Owners of water storage tanks in buildings, farms and small works need a float valve that keeps the tank full without electricity. It opens as the water falls, fills the tank quickly, and shuts tight when the set level is reached. Supplies vary from almost no pressure to 10 bar, and the water is often unfiltered and carries grit.

The valve is fitted from inside the tank, through a small access opening. Its inlet lies level through the tank wall, and the water must leave straight downward. The installer supplies the wall gasket and the supply fitting. The owner must be able to set the water level and replace the worn seal in place with hand tools.

It is a mid-priced product: buyers pay for long service in hot or cold drinking water, but they compare prices.

| Need | Target or limit |
|---|---|
| Volume | 10,000 a year |
| Inlet | G2 external thread to ISO 228, in a hole of 60 to 61 mm |
| Tank wall with gasket | 3 to 10 mm, with at least 15 mm of thread left for the supply fitting |
| Shut-off | 0 to 10 bar, with at most three quarters of the float's volume under water, at every level setting |
| Inlet side | Rated 16 bar, proof test 24 bar |
| Clear way when open | At least 500 mm² |
| Water level | Settable at least 150 mm above and below the inlet axis, in steps of 100 mm or less |
| Room in the tank | 800 mm from the wall; 700 mm below and 400 mm above the inlet axis |
| Access opening | 260 mm round |
| Flooded tank | Float held wholly under water, with no lasting damage |
| Water | Drinking water, 0 to 80 °C |
| Mass | At most 3 kg |

The designer's answer:

**What the float has to overcome**

A way of 500 mm² needs a seat bore of just over 25 mm. I take 26 mm (531 mm²), and keep the seal's fixing small enough to leave that much way round it. The seat lip then has a mean diameter of about 28 mm, and 10 bar pushes on it with 1 MPa × π/4 × 28² = 616 N. Squeezing a rubber disc tight adds an estimated 260 N, so the closing force is about 880 N.

The access opening limits the float. A 230 mm ball displaces 6.37 litres, or 62.5 N. With a 0.5 mm steel shell and its boss it weighs about 7 N. Wholly under water it lifts with 55 N, which is the load case for strength.

**Getting 880 N from a ball**

| Option | Result at the brief's limits |
|---|---|
| Pilot-operated diaphragm | Needs supply pressure to close, and grit can block its small port |
| Plug upstream of the seat, held shut by pressure | The ball's 7 N, levered 35 to 1, pulls with 250 N; opening takes 616 N |
| One lever, pivoted outside the barrel | A 250 mm ball on a 660 mm arm, with 41 mm to the plug, gives 16 to 1. Three quarters under and less friction, that is 750 N; even a 25 mm seat needs about 820 N |
| Two levers joined by links | 35 to 1 with a 504 mm arm: chosen |

The float lever pulls the links at 41.9 mm from its pivot. They pull the closing lever 120 mm from its pivot, and that lever pushes the plug at 41 mm: 504/41.9 × 120/41 = 35. With friction estimated at 3.5 Nm, the float must lift with 880/35 + 3.5/0.504 = 32 N. The weight of rod and lever adds almost 1 N, so it is then about (33 + 7)/62.5 = 64% immersed.

At the two end settings its reach is only 104 + 400 × cos 36° = 428 mm. It must lift with 32.1 × 504/428 = 37.8 N, and is (37.8 + 0.9 + 7)/62.5 = 73% immersed at one end and 72% at the other. That is in cold water: at 80 °C the ball lifts 2.8% less, and 73% becomes 75.2%. A 28 mm bore with a 30 mm lip would take 707 N instead of 616: 91/35 × 504/428 = 3 N more lift, or 5% of the ball, which would then be 77 and 78% under.

The plug moves 7.9 mm while the float lever swings 53°. At the middle setting the rod is almost level at shut-off, where leverage matters most.

**A plug that follows a tilting lever**

The closing lever crosses the barrel through two slots and passes through a window in the plug. Everything behind the seat is open to the tank, so the slots need no seals. The lever tilts by 14°, so it pushes on an R60 crown: a sharp nose would dent. The window's other end lets the lever pull a stuck disc off its seat.

The disc is the only closing stop, so the float takes up its wear. In the open direction, the float lever lands on the closing lever's tip about 6° before the links come into line with its pivot.

**Setting the level without slip**

The flooded float puts 55 N × 400 mm = 22 Nm on the level joint. Plain clamped faces of 8.75 mm mean radius, at a friction of 0.15, would need 17 kN. That is about where a class 70 stainless M8 bolt yields (36.6 mm² × 450 MPa). I use 30 radial teeth instead. Each moves the rod by 12° and the level by about 84 mm at most. The teeth carry the torque; the bolt keeps them in mesh.

At a setting below 36° down, the ball would lie against the wall and could not start to close, and the tank would overflow. Two lugs cast on the float lever, one on each side of the adjuster's socket, therefore stop it at about 41° either way, before the next teeth can mesh at 48°.

**The rod and the thin ball**

At the adjuster's mouth the 8 mm rod sees 55 N × 367 mm / 50.3 mm³ = about 400 MPa. Soft 304 yields at about 230 MPa, so the rod is hard-drawn wire. Its ends are 1:6 cones that take the bending, drawn tight by M6 tails. Inside the ball, a 48 mm pad spreads the moment over the shell.

**Pieces, materials and processes at 10,000 a year**

| Piece | Material | Process, and what it asks |
|---|---|---|
| Body, locknut | Cast 304 | Investment cast, then turned; even walls of 3.5 to 4 mm in the body, stock on machined faces |
| Plug | Cast 304 | Investment cast; cup floor and thread cut in one chucking, ribs left as cast with 0.7 mm of play |
| Float lever, adjuster | Cast 304 | Investment cast with their teeth, which must be coarse and open along the die's pull |
| Float boss | Cast 304 | Investment cast; collar and socket machined |
| Closing lever | Bright drawn 304 flat, yield 350 MPa | Cropped and drilled |
| Links | 304 strip | Pierced and blanked |
| Rod | Hard-drawn 304, yield 750 MPa | Both ends turned and threaded |
| Float halves | 304 sheet, 0.5 mm | Drawn, trimmed, TIG welded, polished |
| Seal disc | Silicone, 37 × 5 mm | Die-cut from sheet |
| Seal retainer | 304 bar | Turned |

Bought in stainless: 8 mm clevis pins with washers and split pins, the M8 clamp bolt, nut and spring washer, and the M6 seal screw.

**Order of assembly**

1. Screw the disc and retainer to the plug with thread-locker, and slide the plug into the barrel.
2. Pass the closing lever through slots and plug, and pin it.
3. Pin the float lever, then the links; fit washers and split pins.
4. Bolt on the adjuster.
5. Spot-weld the boss into its half, weld the ball, seal the boss last, polish and leak-test.
6. Screw in the rod and turn the ball by hand to tighten both cones.
7. Run on the locknut and test the shut-off.

**Check against the brief**

| Target | Verdict |
|---|---|
| Inlet and hole | Met: G2; the flange covers a 61 mm hole by 2.8 mm at worst |
| Wall and spare thread | Met: 16.5 mm of thread left at a 10 mm wall |
| Shut-off, three quarters immersed | Just missed at 80 °C, with 75.2% at one end setting; cold, middle 64%, the two end settings 72 and 73%, with friction and squeeze estimated. A 235 mm ball would bring the 75.2% to 71%, but the flooded loads must then be worked out again |
| 16 bar, 24 bar proof | To be tested; hoop stress 2.4 × 49/(2 × 3.8) = 15 MPa |
| Clear way | Met: 531 mm², in the seat bore |
| Outlet straight down | Met by the barrel, which points straight down; how much water leaves sideways through the closing lever's slots is to be tested |
| Level | Met: about 230 mm below to 240 mm above at 10 bar, in steps of about 84 mm at most |
| Room | Met: 714 mm out, 630 mm down, 344 mm up |
| Access | Met: 230 mm ball, unscrewed from the rod |
| Flooded tank | Not met yet: rod 400 of 750 MPa and closing lever 195 of 350, but the crown's contact pressure of about 470 MPa is at the limit of lasting dents, and above the 1.8 × 205 = 370 MPa where cast 304 starts to yield; a thicker closing lever must bring it down, or a harder crown must bear it, before the test |
| Seal replacement | Met: lift the float, unpin and draw the closing lever, slide out the plug, undo one screw |
| Drinking water, 80 °C | To be tested, above all the hard-drawn rod in hot chlorinated water |
| Mass | Met: 2.63 kg |
| Grit and long service | Not shown: needs an endurance test in gritty water |
| Price | Not costed |

At the worse end setting, even in cold water, 0.5 Nm more friction than estimated would use up the rest of the three quarters, so friction and squeeze must be measured.

Weak spots, all still open:

- A ball dropped in an empty tank may bring the rod close to yield; this needs a test.
- A flooded float squeezes the disc by about 30%, against 17% at normal shut-off; whether it recovers, hot and cold, must be measured.
- Stainless pins in stainless levers may gall; if the endurance test shows it, they need bushes.
- At the middle setting the water covers the outlet. Only the two lowest settings leave air below it. A failing supply could suck tank water back into the drinking water, so the fitting instructions ask for a check valve in the supply pipe; its loss at low pressure has to be worked out, and the buyer has yet to say whether the water rules accept it in place of an air gap.

design.py (build123d, millimetres) builds the pieces and their assembly, and ends with product, the parts list, where each made piece names the folder of its shop programs. Its other words: bodies: what moves as one, the first standing still; joins: how the copies of a body hold; joints: a tree, each at 0 in the pose drawn; after: joints that move first; holds_by: the pair that keeps a setting, or hand, or load; stops: copies that meet at the end of a range; loops: pins that close a linkage; followers: pushed along until they touch; order: each copy with the way it comes from, and how far; show: about six seconds of the product at work; stands: false if it is held, hung or bolted down; mounted: what a wall, door or bench holds; comes_out: pulls right out; pushed: stays until it is moved on; yearly: how many are made in a year; spec: the ratings, loads, sizes and flows of such a product; turn: leaves its place by turning.

FILE: design.py
import math

from build123d import *


CAST_FILLET, CAST_EDGE = 0.8, 1  # inside and outside corners of the castings
MOUTH, DRILL_POINT = 0.5, 0.18  # chamfer of tapped holes; a 140 degree point's length per diameter

# Body: inlet along z, barrel along x
THREAD_D, THREAD_PITCH, THREAD_L = 59.6, 2.309, 35  # G2 to ISO 228, for a tank hole of 60 to 61 mm
THREAD_ROOT, THREAD_PLAY, THREAD_CHAMFER = 56.65, 0.1, 1.5
RUN_OUT = 2.5  # a plain collar of the thread's full size under the flange centres the tank wall and its gasket
FLANGE_AF, LOCKNUT_AF, HEX_T, HEX_CHAMFER = 68, 70, 7, 0.8
TUBE_D, BEND_R, NECK_FILLET = 57, 45, 3
TUBE_BORE = 49
BEND_Z = THREAD_L + HEX_T
BARREL_Z, BARREL_END = BEND_Z + BEND_R, 118
BEAD_D, BEAD_W, BEAD_R = 60, 4, 1.2
BARREL_BORE = 50
SEAT_X, SEAT_BORE, LIP_D, LIP_H = 57, 26, 31, 4
LAND_D, LIP_SLOPE, LIP_R = 29, 30, 0.5
FUNNEL_X, THROAT_X, SEAT_WALL = 46, 51, 2
PIVOT_A, PIVOT_D = Vector(32, 130), Vector(86, 47.5)  # x, z of the float lever's and the closing lever's pin
FORK_W, FORK_R, FORK_GAP = 17.5, 10, 6
FORKS = [(PIVOT_A, ((15, 104), (48, 104))), (PIVOT_D, ((73.5, 63), (99.5, 63)))]  # pivot, corners of the foot
SLOTS = [(69, 114, Align.MIN), (75, 101, Align.MAX)]  # from, to, above and below the barrel's axis
RIM_FROM, RIM_TO, RIM_W, RIM_H, RIM_R = 55, 117, 12, 2, 4

# Linkage
PIN_D, PIN_HOLE = 8, 8.2
ARM_L, ARM_T, ARM_R, LOBE_R = 104, 5, 9, 10  # float lever
ARM_PIN = Vector(41.5, -6)  # the link's pin, from the float lever's pivot
RIB_FROM, RIB_TO, RIB_W, RIB_T = 12, 95, 10, 3
LINK_L, LINK_W, LINK_T, LINK_PLAY = 46, 19, 3, 0.1
LEVER_L, LEVER_W, LEVER_T, LEVER_R = 120.5, 18, 5, 10.3  # closing lever
DROP = 37.5  # the float lever's angle on the open stop
SHUT, SWING = 53, 56  # its swing until the disc is tight, and with the float right under: the disc is the only closing stop

# Level adjuster
DISC_D, DISC_T, BOLT_HOLE = 22, 4.5, 8.5
TEETH, TEETH_ANGLE, TEETH_BORE = 30, 60, 13  # coarse enough to be cast; a tooth moves the level by 84 mm
TEETH_ROOT, TEETH_CREST, TEETH_FILLET = 1, 0.4, 0.2  # the disc's face from the pitch plane, the crests' width, the roots' radius
TEETH_Z = -ARM_T / 2 - TEETH_ROOT
SOCKET_D, NECK_W, NECK_FROM, SOCKET_FROM, SOCKET_TO = 18, 15.5, 9, 12, 33
LUG_W, LUG_SPAN = 7, 34  # the float lever's lugs stop the socket at 41 degrees, between the teeth for 36 and 48

# Rod and float
ROD_D, ROD_L = 8, 285
CONE_L, TAPER = 10, 1 / 6  # each end is a cone that seats without play and takes the bending
TAIL_D, TAIL_PITCH, TAIL_L, TAIL_THREAD, TAIL_CHAMFER = 6, 1, 7, 6.8, 0.6  # an M6 tail only draws the cone tight
SOCKET_CONE, SOCKET_CORE, SOCKET_TAP, SOCKET_DRILL = 11, 5, 18.5, 20  # depths and tap drill of the rod's two sockets
ROD_IN = CONE_L + TAIL_L
FLOAT_D = 230
FLOAT_T, LAP = 0.5, 4  # wall, and how far one half enters the other
BOSS_D, BOSS_T, BOSS_MOUTH = 19, 1.5, 1
STEM_D, BOSS_L, FLOAT_HOLE = 13, 23, BOSS_D + 0.2
PAD_D, PAD_RIM = 48, 1.5  # spreads the rod's moment over the thin shell, which would yield round a bare collar

# Plug and seal
SEAL_D, SEAL_T, SEAL_HOLE = 37, 5, 9.7
RETAINER_D, RETAINER_T, RETAINER_BORE, SPIGOT_D, SPIGOT_L = 18, 1.6, 6.4, 10, 4.2
CUP_D, CUP_DEPTH, CUP_FLOOR = 40, 3.8, 3.5
GUIDE_D, GUIDE_T, GUIDE_L, GUIDES = BARREL_BORE - 0.7, 3, 36, 4  # the ribs run as cast
CORE_D, CORE_L = 16, 44
NOSE, WINDOW_L, WINDOW_W, HEEL_R = 15, 21, 6, 10  # the lever pulls a stuck disc off by the window's heel
CROWN_L, CROWN_R = 30, 60  # the lever pushes on a crown that is flat enough not to dent
SCREW_D, SCREW_PITCH, SCREW_CORE, SCREW_TAP, SCREW_DRILL = 6, 1, 5, 9.5, 11.5  # M6

# Bought parts
FORK_PIN_L, LINK_PIN_L, PIN_HEAD_D, PIN_HEAD_T, PIN_END, SPLIT_HOLE = 25, 18, 14, 3, 3.5, 2  # ISO 2341 B
SPLIT_D, SPLIT_L, SPLIT_EYE, SPLIT_OPEN = 1.75, 16, 3.5, 60  # ISO 1234
WASHER = (8.4, 16, 1.6)  # ISO 7089 M8: bore, outside, thickness
LOCK_WASHER = (8.1, 14.8, 2)  # DIN 127 B M8
BOLT_D, BOLT_PITCH, BOLT_L, BOLT_AF, BOLT_HEAD, NUT_T = 8, 1.25, 22, 13, 5.3, 6.8  # ISO 4017 and ISO 4032 M8
SCREW_L, SCREW_HEAD_D, SCREW_HEAD_T, SCREW_KEY = 12, 10.5, 3.3, 4  # ISO 7380 M6: a low head keeps the seat clear

# Settings
LOCKNUT_Z, LOCKNUT_TURN = 2, -10
LEVEL_LIFT, LEVEL_TILT = 1.5, [-36, 36]  # the adjuster comes out of its teeth, and tilts up and down
CLAMPED = DISC_T + 2 * TEETH_ROOT + ARM_T + LOCK_WASHER[2]  # between bolt head and nut
BACK_OFF = LEVEL_LIFT + LOCK_WASHER[2]  # the clamp opens by that lift and the spring washer's travel

UP = (Align.CENTER, Align.CENTER, Align.MIN)
DOWN = (Align.CENTER, Align.CENTER, Align.MAX)
BARREL = Axis((0, 0, BARREL_Z), (1, 0, 0))
BOSS_Z = math.sqrt((FLOAT_D / 2) ** 2 - (BOSS_D / 2) ** 2) + BOSS_T  # the boss's face, from the float's centre
LAP_R = math.sqrt((FLOAT_D / 2 - FLOAT_T) ** 2 - LAP**2)  # the skirt's edge seats in the other half


def hexagon(flats, height, corner):
    """A hexagon on z = 0 with its corners chamfered on both faces."""
    tip = flats / math.sqrt(3)
    with BuildPart() as part:
        with BuildSketch():
            RegularPolygon(tip, 6)
        extrude(amount=height)
        with BuildSketch(Plane.XZ):
            Polygon((0, 0), (tip - 1.5 * corner, 0), (tip + 1.5 * corner, 2 * corner), (tip + 1.5 * corner, height - 2 * corner),
                    (tip - 1.5 * corner, height), (0, height), align=None)
        revolve(axis=Axis.Z, mode=Mode.INTERSECT)
    return part.part


def tapped_hole(d, core, tap, drill):
    """A blind tapped hole from z = 0 down, with a countersunk mouth and the drill's point."""
    with BuildPart() as hole:
        with BuildSketch(Plane.XZ):
            Polygon((0, 0), (0, -drill - DRILL_POINT * core), (core / 2, -drill), (core / 2, -tap), (d / 2, -tap),
                    (d / 2, -MOUTH), (d / 2 + MOUTH, 0), align=None)
        revolve(axis=Axis.Z)
    return hole.part


def rod_socket():
    """The cone that seats the rod, from z = 0 down, and the tapped hole behind it. The cone is deeper than the rod's, for draw."""
    with BuildPart() as socket:
        Cone((ROD_D - TAPER * SOCKET_CONE) / 2, ROD_D / 2, SOCKET_CONE, align=DOWN)
        Cylinder(TAIL_D / 2, SOCKET_TAP, align=DOWN)
        Cylinder(SOCKET_CORE / 2, SOCKET_DRILL, align=DOWN)
    return socket.part


def elbow(d):
    """The quarter bend from inlet to barrel."""
    with BuildPart() as bend:
        with BuildSketch(Plane.XY.offset(BEND_Z)):
            Circle(d / 2)
        revolve(axis=Axis((BEND_R, 0, BEND_Z), (0, 1, 0)), revolution_arc=90)
    return bend.part


def waterway():
    """The hollow of the body as cast: inlet, bend, funnel, seat and barrel."""
    foot = SEAT_X - LIP_H
    shoulder = SEAT_X - (LIP_D - LAND_D) / 2 * math.tan(math.radians(LIP_SLOPE))
    with BuildPart() as way:
        Cylinder(TUBE_BORE / 2, BEND_Z, align=UP)
        add(elbow(TUBE_BORE))
        with BuildSketch(Plane.XZ):
            with Locations((0, BARREL_Z)):
                Polygon((BEND_R, 0), (BARREL_END, 0), (BARREL_END, TUBE_BORE / 2), (foot - SEAT_WALL, TUBE_BORE / 2),
                        (foot, LIP_D / 2 + 1), (shoulder, LIP_D / 2), (SEAT_X, LAND_D / 2), (SEAT_X, SEAT_BORE / 2),
                        (THROAT_X, SEAT_BORE / 2), (FUNNEL_X, TUBE_BORE / 2), (BEND_R, TUBE_BORE / 2), align=None)
            fillet(vertices().filter_by_position(Axis.X, FUNNEL_X, shoulder + 0.1).sort_by(Axis.Y)[1:], CAST_FILLET)
            fillet(vertices().filter_by_position(Axis.X, SEAT_X - 0.01, SEAT_X + 0.01), LIP_R)
        revolve(axis=BARREL)
    return way.part


def fork(pivot, foot):
    """Two cheeks whose flanks run from the foot's corners to a round eye."""
    flanks = []
    for corner in map(Vector, foot):
        reach = corner - pivot
        lean = math.degrees(math.acos(FORK_R / reach.length))
        touches = [pivot + reach.normalized().rotate(Axis.Z, way * lean) * FORK_R for way in (1, -1)]
        flanks.append(max(touches, key=lambda p: (p.X - pivot.X) * reach.X))
    with BuildPart() as cheeks:
        with BuildSketch(Plane.XZ.offset(FORK_GAP / 2)):
            with BuildLine():
                Polyline(flanks[0], *foot, flanks[1])
                TangentArc(flanks[1], flanks[0], tangent=flanks[1] - Vector(foot[1]))
            make_face()
        extrude(amount=(FORK_W - FORK_GAP) / 2, dir=(0, -1, 0))
        fillet(cheeks.faces().sort_by(Axis.Y)[0].edges(), CAST_EDGE)
        mirror(about=Plane.XZ)
    return cheeks.part


def make_body():
    r, rim_top = TUBE_D / 2, BARREL_Z + TUBE_D / 2 + RIM_H
    with BuildPart() as body:
        with BuildSketch(Plane.XZ):  # threaded spigot
            Polygon((0, 0), (THREAD_D / 2 - THREAD_CHAMFER, 0), (THREAD_D / 2, THREAD_CHAMFER), (THREAD_D / 2, THREAD_L), (0, THREAD_L), align=None)
        revolve(axis=Axis.Z)
        with Locations((0, 0, THREAD_L)):
            add(hexagon(FLANGE_AF, HEX_T, HEX_CHAMFER))
        add(elbow(TUBE_D))
        fillet([e for e in body.edges().filter_by_position(Axis.Z, BEND_Z - 0.1, BEND_Z + 0.1).filter_by(GeomType.CIRCLE)
                if abs(e.radius - r) < 0.1], NECK_FILLET)
        with BuildSketch(Plane.XZ):  # barrel, with the bead at its mouth
            with Locations((BEND_R, BARREL_Z)):
                Rectangle(BARREL_END - BEAD_W / 2 - BEND_R, r, align=Align.MIN)
            with Locations((BARREL_END - BEAD_W, BARREL_Z)):
                Rectangle(BEAD_W, BEAD_D / 2, align=Align.MIN)
            fillet(vertices().group_by(Axis.Y)[-1], BEAD_R)
        revolve(axis=BARREL)
        with BuildPart() as rim:  # stiffens the upper slot
            with BuildSketch(Plane.XY.offset(rim_top)):
                with Locations((RIM_FROM, 0)):
                    RectangleRounded(RIM_TO - RIM_FROM, RIM_W, RIM_R, align=(Align.MIN, Align.CENTER))
            extrude(amount=-2 * RIM_H)
            fillet(rim.faces().sort_by(Axis.Z)[-1].edges(), CAST_EDGE)
        for pivot, foot in FORKS:
            add(fork(pivot, foot))
            fillet(body.edges(Select.NEW), CAST_FILLET)
        add(waterway(), mode=Mode.SUBTRACT)
        with BuildSketch(Plane.YZ.offset(SEAT_X)):  # bore that guides the plug
            with Locations((0, BARREL_Z)):
                Circle(BARREL_BORE / 2)
        extrude(amount=BARREL_END - SEAT_X, mode=Mode.SUBTRACT)
        for start, end, side in SLOTS:  # slots for the closing lever
            with Locations((start, 0, BARREL_Z)):
                Box(end - start, FORK_GAP, TUBE_D, align=(Align.MIN, Align.CENTER, side), mode=Mode.SUBTRACT)
        with BuildSketch(Plane.XZ):
            with Locations(PIVOT_A, PIVOT_D):
                Circle(PIN_HOLE / 2)
        extrude(amount=FORK_W, both=True, mode=Mode.SUBTRACT)
    return body.part


def make_locknut():
    with BuildPart() as nut:
        add(hexagon(LOCKNUT_AF, HEX_T, HEX_CHAMFER))
        Hole(THREAD_D / 2)
    return nut.part


def make_plug():
    # slides in the barrel and carries the seal disc
    with BuildPart() as plug:
        with BuildSketch():  # guide ribs: the water passes between them
            with PolarLocations(0, GUIDES, 45):
                Rectangle(GUIDE_D, GUIDE_T, align=(Align.MIN, Align.CENTER))
            Circle(GUIDE_D / 2, mode=Mode.INTERSECT)
            Circle(CORE_D / 2)
            fillet([v for v in vertices() if math.hypot(v.X, v.Y) < CORE_D / 2 + 0.1 and abs(v.Y) > 0.1], 2 * CAST_FILLET)
        extrude(amount=-GUIDE_L)
        with Locations((0, 0, -CUP_FLOOR)):
            Cylinder(CUP_D / 2, CUP_FLOOR + CUP_DEPTH, align=UP)
        fillet(plug.edges(Select.NEW).filter_by_position(Axis.Z, -GUIDE_L, -0.1), CAST_FILLET)
        Cylinder(CORE_D / 2, CORE_L, align=DOWN)
        Box(CROWN_L, WINDOW_W, NOSE, align=DOWN)  # web that carries the crown
        Cylinder(SEAL_D / 2, CUP_DEPTH, align=UP, mode=Mode.SUBTRACT)
        with BuildSketch(Plane.XZ):  # window for the lever, between crown and heel
            with Locations((0, -NOSE - WINDOW_L / 2)):
                Rectangle(CROWN_L + 2, WINDOW_L + HEEL_R)
            with Locations((0, CROWN_R - NOSE)):
                Circle(CROWN_R, mode=Mode.SUBTRACT)
            with Locations((0, -NOSE - WINDOW_L - HEEL_R)):
                Circle(HEEL_R, mode=Mode.SUBTRACT)
        extrude(amount=WINDOW_W / 2, both=True, mode=Mode.SUBTRACT)
        add(tapped_hole(SCREW_D, SCREW_CORE, SCREW_TAP, SCREW_DRILL), mode=Mode.SUBTRACT)
    return plug.part


def make_ring(bore, outside, thickness):
    with BuildPart() as ring:
        Cylinder(outside / 2, thickness, align=UP)
        Hole(bore / 2)
    return ring.part


def make_seal_disc():
    return make_ring(SEAL_HOLE, SEAL_D, SEAL_T)


def make_seal_retainer():
    # its spigot stands on the plug, so that the screw clamps metal and the flange nips the disc
    with BuildPart() as retainer:
        Cylinder(SPIGOT_D / 2, SPIGOT_L, align=UP)
        with Locations((0, 0, SPIGOT_L)):
            Cylinder(RETAINER_D / 2, RETAINER_T, align=UP)
        Hole(RETAINER_BORE / 2)
    return retainer.part


def make_closing_lever():
    # alike at both ends and on both edges, so that it fits any way round; its upper end is the open stop
    with BuildPart() as lever:
        with BuildSketch():
            with Locations((LEVER_L / 2, 0)):
                SlotCenterToCenter(LEVER_L, 2 * LEVER_R)
                Rectangle(2 * LEVER_L, LEVER_W, mode=Mode.INTERSECT)
            with Locations((0, 0), (LEVER_L, 0)):
                Circle(PIN_HOLE / 2, mode=Mode.SUBTRACT)
        extrude(amount=LEVER_T)
    return lever.part


def make_link():
    with BuildPart() as link:
        with BuildSketch():
            with Locations((LINK_L / 2, 0)):
                SlotCenterToCenter(LINK_L, LINK_W)
            with Locations((0, 0), (LINK_L, 0)):
                Circle(PIN_HOLE / 2, mode=Mode.SUBTRACT)
        extrude(amount=LINK_T)
    return link.part


def toothed_ring():
    """Radial teeth about z = 0. The flanks run to the centre, so that two rings mesh; the crests are flat, and clear the rounded roots."""
    flank = math.tan(math.radians(TEETH_ANGLE / 2))
    dip = math.asin(math.tan(math.pi / TEETH / 2) / flank)
    crest = [(d / 2, d / 2 * math.tan(dip) - TEETH_CREST / 2 / flank) for d in (DISC_D, TEETH_BORE)]
    with BuildPart(mode=Mode.PRIVATE) as groove:
        with BuildSketch(Plane((0, 0, 0), x_dir=(0, 1, 0), z_dir=(math.cos(dip), 0, -math.sin(dip))).offset(TEETH_BORE / 2 - 1)):
            Polygon((0, 0), (2 * TEETH_ROOT * flank, 2 * TEETH_ROOT), (-2 * TEETH_ROOT * flank, 2 * TEETH_ROOT), align=None)
            fillet(vertices().sort_by(Axis.Y)[0], TEETH_FILLET)
        extrude(amount=DISC_D / 2)
    with BuildPart() as ring:
        with BuildSketch(Plane.XZ):
            Polygon((TEETH_BORE / 2, -TEETH_ROOT), (DISC_D / 2, -TEETH_ROOT), *crest, align=None)
        revolve(axis=Axis.Z)
        with PolarLocations(0, TEETH):
            add(groove.part, mode=Mode.SUBTRACT)
    return ring.part


def make_float_lever():
    with BuildPart() as arm:
        with BuildSketch():
            Polygon((0, ARM_R), (0, -ARM_R), (ARM_L, -DISC_D / 2), (ARM_L, ARM_R), align=None)
            Circle(ARM_R)
            with Locations(ARM_PIN):
                Circle(LOBE_R)
            with Locations((ARM_L, 0)):
                Circle(DISC_D / 2)
                RectangleRounded(LUG_W, LUG_SPAN, CAST_EDGE)  # a lug on each side
        extrude(amount=ARM_T / 2, both=True)
        with BuildPart() as rib:
            with BuildSketch(Plane.XZ.offset(-ARM_R)):
                with Locations(((RIB_FROM + RIB_TO) / 2, 0)):
                    SlotOverall(RIB_TO - RIB_FROM, RIB_W)
            extrude(amount=RIB_T)
            fillet(rib.edges().filter_by(Plane.XZ), CAST_EDGE)
        fillet([e for e in arm.edges().filter_by(Axis.X) if abs(e.center().Y - ARM_R + RIB_T) < 0.1 and abs(e.center().Z) < ARM_T / 2 + 0.1], CAST_FILLET)
        with Locations(Location((ARM_L, 0, TEETH_Z), (180, 0, 0))):
            add(toothed_ring())
        with Locations((0, 0), ARM_PIN):
            Hole(PIN_HOLE / 2)
        with Locations((ARM_L, 0)):
            Hole(BOLT_HOLE / 2)
    return arm.part


def make_adjuster():
    with BuildPart() as adjuster:
        with BuildSketch(Plane.YZ.offset(NECK_FROM)):
            Circle(SOCKET_D / 2)
        extrude(amount=SOCKET_TO - NECK_FROM)
        fillet(adjuster.edges().filter_by(GeomType.CIRCLE), CAST_EDGE)
        with Locations((SOCKET_FROM, 0, -TEETH_ROOT)):  # room for the float lever's disc
            Box(SOCKET_D, 2 * SOCKET_D, SOCKET_D, align=(Align.MAX, Align.CENTER, Align.MIN), mode=Mode.SUBTRACT)
        fillet(adjuster.edges().filter_by(GeomType.CIRCLE).filter_by_position(Axis.X, SOCKET_FROM - 0.1, SOCKET_FROM + 0.1), CAST_EDGE)
        with BuildSketch(Plane.XY.offset(-TEETH_ROOT)):  # disc and tongue
            Circle(DISC_D / 2)
            Polygon((0, DISC_D / 2), (0, -DISC_D / 2), (SOCKET_FROM, -NECK_W / 2), (SOCKET_FROM, NECK_W / 2), align=None)
        extrude(amount=-DISC_T)
        add(toothed_ring(), rotation=(0, 0, 180 / TEETH))
        Hole(BOLT_HOLE / 2)
        with Locations(Plane.YZ.offset(SOCKET_TO)):
            add(rod_socket(), mode=Mode.SUBTRACT)
    return adjuster.part


def make_rod():
    with BuildPart() as rod:
        with BuildSketch(Plane.XZ):
            end = [(0, 0), (TAIL_D / 2 - TAIL_CHAMFER, 0), (TAIL_D / 2, TAIL_CHAMFER), (TAIL_D / 2, TAIL_L),
                   ((ROD_D - TAPER * CONE_L) / 2, TAIL_L), (ROD_D / 2, ROD_IN)]
            Polygon(*end, *[(r, ROD_L - z) for r, z in reversed(end)], align=None)
        revolve(axis=Axis.Z)
    return rod.part


def dome(r, skirt_r, skirt):
    """A solid half ball on z = 0, which runs into a cylindrical skirt that reaches below."""
    rise = math.sqrt(r**2 - skirt_r**2)
    with BuildPart() as part:
        with BuildSketch(Plane.XZ):
            with BuildLine():
                Polyline((0, r), (0, -skirt), (skirt_r, -skirt), (skirt_r, rise))
                RadiusArc((0, r), (skirt_r, rise), r)
            make_face()
        revolve(axis=Axis.Z)
    return part.part


def make_float_half():
    # its skirt locates the pierced half and backs the weld, which fills the step
    with BuildPart() as half:
        add(dome(FLOAT_D / 2, LAP_R, LAP))
        add(dome(FLOAT_D / 2 - FLOAT_T, LAP_R - FLOAT_T, LAP), mode=Mode.SUBTRACT)
    return half.part


def make_pierced_half():
    with BuildPart() as half:
        with BuildSketch(Plane.XZ):
            Circle(FLOAT_D / 2)
            Circle(FLOAT_D / 2 - FLOAT_T, mode=Mode.SUBTRACT)
            Rectangle(FLOAT_D, FLOAT_D, align=Align.MIN, mode=Mode.INTERSECT)
        revolve(axis=Axis.Z)
        Hole(FLOAT_HOLE / 2)
    return half.part


def make_float_boss():
    inside = FLOAT_D / 2 - FLOAT_T
    back = BOSS_Z - math.sqrt(inside**2 - (PAD_D / 2) ** 2) + PAD_RIM
    with BuildPart() as boss:
        with BuildSketch(Plane.XZ):
            with Locations((0, -BOSS_Z)):  # the pad lies against the inside of the shell
                Circle(inside)
            Rectangle(PAD_D / 2, back, align=(Align.MIN, Align.MAX), mode=Mode.INTERSECT)
            Rectangle(BOSS_D / 2, back, align=(Align.MIN, Align.MAX))
            Rectangle(STEM_D / 2, BOSS_L, align=(Align.MIN, Align.MAX))
            fillet(vertices().filter_by(lambda v: abs(v.X - STEM_D / 2) < 0.1), 2 * CAST_FILLET)
            fillet(vertices().group_by(Axis.Y)[-1].sort_by(Axis.X)[-1], CAST_FILLET)
        revolve(axis=Axis.Z)
        Cone(ROD_D / 2 - BOSS_MOUTH, ROD_D / 2 + BOSS_MOUTH, 2 * BOSS_MOUTH, align=DOWN, mode=Mode.SUBTRACT)
        add(rod_socket(), mode=Mode.SUBTRACT)
    return boss.part


def make_clevis_pin(length):
    with BuildPart() as pin:
        Cylinder(PIN_D / 2, length, align=UP)
        Cylinder(PIN_HEAD_D / 2, PIN_HEAD_T, align=DOWN)
        ends = pin.edges().filter_by(GeomType.CIRCLE).sort_by(Axis.Z)
        chamfer([ends[0], ends[-1]], 0.8)
        with Locations((0, 0, length - PIN_END)):
            Cylinder(SPLIT_HOLE / 2, 2 * PIN_D, rotation=(0, 90, 0), mode=Mode.SUBTRACT)
    return pin.part

def make_split_pin():
    """Half-round wire along x, through a clevis pin on the z axis: the eye at -x, the legs spread."""
    eye, spread = (SPLIT_EYE - SPLIT_D) / 2, Vector(1, 0).rotate(Axis.Z, SPLIT_OPEN)
    with BuildPart() as pin:
        with BuildLine() as leg:
            Line((-PIN_D / 2, 0), (PIN_D / 2, 0))
            bend = JernArc((PIN_D / 2, 0), (1, 0), SPLIT_D, SPLIT_OPEN)
            Line(bend @ 1, bend @ 1 + spread * (SPLIT_L - PIN_D - bend.length))
        with BuildSketch(Plane.YZ.offset(-PIN_D / 2)):
            Circle(SPLIT_D / 2)
            Rectangle(SPLIT_D, SPLIT_D, align=(Align.MIN, Align.CENTER), mode=Mode.INTERSECT)
        sweep(path=leg.line)
        mirror(about=Plane.XZ)
        with Locations((-PIN_D / 2 - eye - SPLIT_D / 4, 0)):
            Torus(eye + SPLIT_D / 4, SPLIT_D / 4)
    return pin.part


def make_lock_washer():
    with BuildPart() as washer:
        add(make_ring(*LOCK_WASHER))
        Box(LOCK_WASHER[1], 0.5, LOCK_WASHER[1], rotation=(30, 0, 0), align=(Align.MIN, Align.CENTER, Align.CENTER), mode=Mode.SUBTRACT)
    return washer.part


def make_clamp_bolt():
    with BuildPart() as bolt:
        Cylinder(BOLT_D / 2, BOLT_L, align=DOWN)
        chamfer(bolt.edges().sort_by(Axis.Z)[0], 0.6)
        add(hexagon(BOLT_AF, BOLT_HEAD, 0.6))
    return bolt.part


def make_clamp_nut():
    with BuildPart() as nut:
        add(hexagon(BOLT_AF, NUT_T, 0.6))
        Hole(BOLT_D / 2)
    return nut.part

def make_seal_screw():
    with BuildPart() as screw:
        with BuildSketch(Plane.XZ):
            with BuildLine():
                head = Polyline((0.6 * SCREW_KEY, SCREW_HEAD_T), (0, SCREW_HEAD_T), (0, 0), (SCREW_HEAD_D / 2, 0), (SCREW_HEAD_D / 2, 0.5))
                RadiusArc(head @ 0, head @ 1, SCREW_D)
            make_face()
        revolve(axis=Axis.Z)
        Cylinder(SCREW_D / 2, SCREW_L, align=DOWN)
        with BuildSketch(Plane.XY.offset(SCREW_HEAD_T)):
            RegularPolygon(SCREW_KEY / 2, 6, major_radius=False)
        extrude(amount=-2, mode=Mode.SUBTRACT)
    return screw.part


def heading(start, end):
    return math.degrees(math.atan2(end.Y - start.Y, end.X - start.X))


def linkage(angle):
    """Pins B and C, and the x of the plug's cup floor, with the float lever at this angle."""
    b = PIVOT_A + ARM_PIN.rotate(Axis.Z, angle)
    span = (b - PIVOT_D).length
    spread = math.degrees(math.acos((span**2 + LEVER_L**2 - LINK_L**2) / (2 * span * LEVER_L)))
    c = PIVOT_D + (b - PIVOT_D).normalized().rotate(Axis.Z, -spread) * LEVER_L
    lean = math.radians(90 - heading(PIVOT_D, c))
    crown = PIVOT_D.X + (BARREL_Z - PIVOT_D.Y) * math.tan(lean) - (LEVER_W / 2 + CROWN_R) / math.cos(lean) + CROWN_R
    return b, c, crown - NOSE


def at(point, angle=0, near=0):
    """A place in the linkage's plane; a piece's +z looks to the near side."""
    return Plane.XZ.location * Location((point.X, point.Y, near), angle)


PIVOT_B, PIVOT_C, PLUG_X = linkage(DROP)
STROKE = PLUG_X - linkage(DROP + SWING)[2] + (PIN_HOLE - PIN_D) / 2  # with the play at the lever's pin
LINK_Z = ARM_T / 2 + LINK_PLAY
LINKS_W = 2 * (LINK_Z + LINK_T)
ON_PLUG = Location((PLUG_X, 0, BARREL_Z), (0, -90, 0))
ON_DISC = at(PIVOT_A, DROP) * Pos(ARM_L, 0, TEETH_Z)
ON_ROD = ON_DISC * Plane.YZ.offset(SOCKET_TO - ROD_IN).location
ON_FLOAT = ON_ROD * Pos(0, 0, ROD_L - ROD_IN + BOSS_Z) * Rot(180, 0, 0)
# pin, the way its split pin's legs point, width of the joint, length of the pin
PINS = [(PIVOT_D, 100, FORK_W, FORK_PIN_L), (PIVOT_A, 10, FORK_W, FORK_PIN_L),
        (PIVOT_B, -40, LINKS_W, LINK_PIN_L), (PIVOT_C, 85, LINKS_W, LINK_PIN_L)]

if __name__ == "__main__":
    link, washer, split_pin = make_link(), make_ring(*WASHER), make_split_pin()
    assembly = Compound(children=[
        Pos() * make_body(),  # Body-1
        Location((0, 0, LOCKNUT_Z), LOCKNUT_TURN) * make_locknut(),  # Locknut-1
        ON_PLUG * make_plug(),  # Plug-1
        ON_PLUG * make_seal_disc(),  # Seal disc-1
        ON_PLUG * make_seal_retainer(),  # Seal retainer-1
        ON_PLUG * Pos(0, 0, SPIGOT_L + RETAINER_T) * make_seal_screw(),  # Seal screw-1
        at(PIVOT_D, heading(PIVOT_D, PIVOT_C), -LEVER_T / 2) * make_closing_lever(),  # Closing lever-1
        at(PIVOT_A, DROP) * make_float_lever(),  # Float lever-1
        *[at(PIVOT_B, heading(PIVOT_B, PIVOT_C), z) * link for z in (LINK_Z, -LINK_Z - LINK_T)],  # Link
        *[at(p, turn, -w / 2) * make_clevis_pin(length) for p, turn, w, length in PINS[:2]],  # Fork pin
        *[at(p, turn, -w / 2) * make_clevis_pin(length) for p, turn, w, length in PINS[2:]],  # Link pin
        *[at(p, turn, w / 2) * washer for p, turn, w, length in PINS],  # Washer
        *[at(p, turn, length - PIN_END - w / 2) * split_pin for p, turn, w, length in PINS],  # Split pin
        ON_DISC * make_adjuster(),  # Adjuster-1
        ON_DISC * Pos(0, 0, -TEETH_ROOT - DISC_T) * Rot(180, 0, 0) * make_clamp_bolt(),  # Clamp bolt-1
        ON_DISC * Pos(0, 0, TEETH_ROOT + ARM_T) * make_lock_washer(),  # Lock washer-1
        ON_DISC * Pos(0, 0, TEETH_ROOT + ARM_T + LOCK_WASHER[2]) * make_clamp_nut(),  # Clamp nut-1
        ON_ROD * make_rod(),  # Rod-1
        ON_FLOAT * Pos(0, 0, BOSS_Z) * make_float_boss(),  # Float boss-1
        ON_FLOAT * make_pierced_half(),  # Pierced half-1
        ON_FLOAT * Rot(180, 0, 0) * make_float_half(),  # Float half-1
    ])

STEEL, MATT, MIRROR = "stainless steel 304", "matt stainless steel", "polished stainless steel"
# Rod and closing lever are ordered in drawn tempers, which their material's name leaves out
ROD_STOCK = "hard-drawn wire 1.4301+C1000 to EN 10088-3, yield 750 MPa at least"
LEVER_STOCK = "bright drawn flat bar 1.4301+C700 to EN 10088-3, yield 350 MPa at least"
NEAR, FAR = [0, -1, 0], [0, 1, 0]
ALONG_ROD = list(Vector(1, 0, 0).rotate(Axis.Y, -DROP))
UP_LEVER = list(Vector(1, 0, 0).rotate(Axis.Y, -heading(PIVOT_D, PIVOT_C)))


def made(folder, finish=MATT, **more):
    return {"folder": folder, "material": STEEL, "finish": finish, **more}


def bought(name, **more):
    return {"bought": name, "material": STEEL, "finish": MATT, **more}


def thread(male, d, pitch, start, end):
    return {"male": male, "d": d, "pitch": pitch, "from": start, "to": end}


def put(copies, way, travel):
    return {"put": copies, "from": way, "travel": travel}


product = {
    "name": "Stainless float valve G2",
    "yearly": 10000,
    "pieces": {  # the castings are CF8, the cast 304
        "Body": made("body", threads=[thread(True, THREAD_D, THREAD_PITCH, [0, 0, 0], [0, 0, THREAD_L - RUN_OUT])]),
        "Locknut": made("locknut", threads=[thread(False, THREAD_D, THREAD_PITCH, [0, 0, 0], [0, 0, HEX_T])]),  # the tank wall's gasket is the installer's
        "Plug": made("plug"),
        "Seal disc": {"folder": "seal_disc", "material": "silicone", "finish": "white rubber"},
        "Seal retainer": made("seal_retainer"),
        "Closing lever": made("closing_lever", stock=LEVER_STOCK),
        "Float lever": made("float_lever"),
        "Link": made("link"),
        "Adjuster": made("adjuster", threads=[thread(False, TAIL_D, TAIL_PITCH, [SOCKET_TO - SOCKET_CONE, 0, 0], [SOCKET_TO - SOCKET_TAP, 0, 0])]),
        "Rod": made("rod", stock=ROD_STOCK, threads=[thread(True, TAIL_D, TAIL_PITCH, [0, 0, z], [0, 0, z + TAIL_THREAD]) for z in (0, ROD_L - TAIL_THREAD)]),
        "Float boss": made("float_boss", threads=[thread(False, TAIL_D, TAIL_PITCH, [0, 0, -SOCKET_CONE], [0, 0, -SOCKET_TAP])]),
        "Pierced half": made("pierced_half", MIRROR),
        "Float half": made("float_half", MIRROR),
        "Fork pin": bought("clevis pin ISO2341 B 8 x 25, 2 mm cross hole, stainless A2"),
        "Link pin": bought("clevis pin ISO2341 B 8 x 18, 2 mm cross hole, stainless A2"),
        "Washer": bought("ISO7089 M8"),
        "Split pin": bought("opened split pin ISO1234 2 x 16, in 8 mm pin, stainless A2", set=True),  # goes in straight, and is spread after
        "Clamp bolt": bought("ISO4017 M8x22"),
        "Lock washer": bought("spring lock washer M8, DIN 127 B, stainless A2"),
        "Clamp nut": bought("ISO4032 M8"),
        "Seal screw": bought("ISO7380 M6x12"),
    },
    "bodies": {  # pins, washers and split pins are free to turn in their places
        "frame": ["Body-1"],
        "locknut": ["Locknut-1"],
        "plug": ["Plug-1", "Seal disc-1", "Seal retainer-1", "Seal screw-1"],
        "lever": ["Closing lever-1"],
        "arm": ["Float lever-1", "Lock washer-1"],
        "links": ["Link-1", "Link-2", "Link pin-1", "Link pin-2", "Washer-3", "Washer-4", "Split pin-3", "Split pin-4"],
        "float": ["Adjuster-1", "Rod-1", "Float boss-1", "Pierced half-1", "Float half-1", "Clamp bolt-1"],
        "nut": ["Clamp nut-1"],
    },
    "joins": [
        ["Float half-1", "Pierced half-1", "weld"],  # TIG lap weld on a rotary welder, polished flush and leak tested
        ["Float boss-1", "Pierced half-1", "weld"],  # the pad is spot-welded in the open half; the collar's seal weld comes last, so that the ball vents until then
        ["Seal screw-1", "Plug-1", "glue"],  # thread-locker for drinking water
    ],
    "joints": [
        {"name": "lift", "type": "hinge", "on": "frame", "moves": "arm", "at": list(at(PIVOT_A).position), "axis": NEAR,
         "range": [0, SWING], "holds_by": "load"},
        {"name": "links", "type": "hinge", "on": "arm", "moves": "links", "at": list(at(PIVOT_B).position), "axis": NEAR},
        {"name": "lever", "type": "hinge", "on": "frame", "moves": "lever", "at": list(at(PIVOT_D).position), "axis": NEAR},
        {"name": "plug", "type": "slide", "on": "frame", "moves": "plug", "at": list(ON_PLUG.position), "axis": [-1, 0, 0], "range": [0, STROKE]},
        # the teeth seat again only in steps of 12 degrees, and the spring washer stands free as the nut comes back
        {"name": "level", "type": "turn-slide", "on": "arm", "moves": "float", "at": list(ON_DISC.position), "axis": FAR,
         "range": {"slide": [0, BACK_OFF], "turn": LEVEL_TILT}, "after": {"clamp": 360 * BACK_OFF / BOLT_PITCH, "level.slide": LEVEL_LIFT},
         "holds_by": ["Adjuster-1", "Float lever-1"]},
        {"name": "clamp", "type": "screw", "on": "float", "moves": "nut", "at": list(ON_DISC.position), "axis": NEAR,
         "pitch": BOLT_PITCH, "range": [0, 360 * (BOLT_L - CLAMPED + 0.3) / BOLT_PITCH], "comes_out": True},
        {"name": "locknut", "type": "screw", "on": "frame", "moves": "locknut", "at": [0, 0, 0], "axis": [0, 0, 1],
         "pitch": THREAD_PITCH, "range": [turns * 360 for turns in (-(LOCKNUT_Z + HEX_T + 1) / THREAD_PITCH, (THREAD_L - RUN_OUT - HEX_T - LOCKNUT_Z) / THREAD_PITCH)], "comes_out": True},
    ],
    "loops": [{"between": ["links", "lever"], "at": list(at(PIVOT_C).position), "axis": NEAR}],
    "followers": [{"joint": "plug", "between": ["Plug-1", "Closing lever-1"], "pushed": True}],  # supply pressure also keeps the plug against the lever
    "stops": [{"joint": "lift", "at": 0, "between": ["Float lever-1", "Closing lever-1"]},
              {"joint": "lift", "at": SWING, "between": ["Seal disc-1", "Body-1"]}],
    "order": [
        {"put": ["Body-1"]},
        {"group": "plug", "steps": [{"put": ["Plug-1"]}, *[put([copy], [-1, 0, 0], 20) for copy in ("Seal disc-1", "Seal retainer-1", "Seal screw-1")]]},
        put(["@plug"], [1, 0, 0], 65),
        put(["Closing lever-1"], UP_LEVER, 100),
        put(["Fork pin-1"], FAR, 30),
        put(["Float lever-1"], [0, 0, 1], 40),
        put(["Fork pin-2"], FAR, 30),
        put(["Link-2"], FAR, 20),
        put(["Link pin-1", "Link pin-2"], FAR, 30),
        put(["Link-1"], NEAR, 20),
        put([f"Washer-{n}" for n in (1, 2, 3, 4)], NEAR, 20),
        *[put([f"Split pin-{n}"], list(Vector(-1, 0, 0).rotate(Axis.Y, -pin[1])), 16) for n, pin in enumerate(PINS, 1)],
        put(["Adjuster-1"], FAR, 20),
        put(["Clamp bolt-1"], FAR, 30),
        put(["Lock washer-1"], NEAR, 20),
        put(["Clamp nut-1"], NEAR, 20),
        put(["Rod-1"], ALONG_ROD, 20),  # turning the ball by hand then draws both cones tight
        {"group": "ball", "steps": [{"put": ["Pierced half-1"]}, put(["Float boss-1"], ALONG_ROD, 130), put(["Float half-1"], ALONG_ROD, 40)]},
        put(["@ball"], ALONG_ROD, 30),
        put(["Locknut-1"], [0, 0, -1], 20),
    ],
    "show": [{"move": {"lift": SWING}, "seconds": 2.5}, {"move": {"lift": SWING}, "seconds": 1}, {"move": {"lift": 0}, "seconds": 2.5}],
    "stands": False,
    "mounted": ["Body-1"],
    "spec": {
        "grams": 2625,
        "mates": [["Body-1", "G2"]],
        # past the plug the passage is a ring, 5 wide, with no less area than this bore
        "flows": [{"of": "water", "bar": 10, "in": [0, 0, 3], "out": [BARREL_END - 1, 15, BARREL_Z], "open": {"lift": 0}, "shut": {"lift": SHUT}, "bore": SEAT_BORE}],
        "loads": [{"in": "Body-1", "bar": 16}, {"joint": "lift", "newton_metres": 28}],  # float right under water
        "work": [{"drive": "lift", "by": "fluid", "out": "plug", "travel": 8.5, "newtons": 880, "rated": 19500}],  # 10 bar and the disc's squeeze; float three quarters under
    },
}
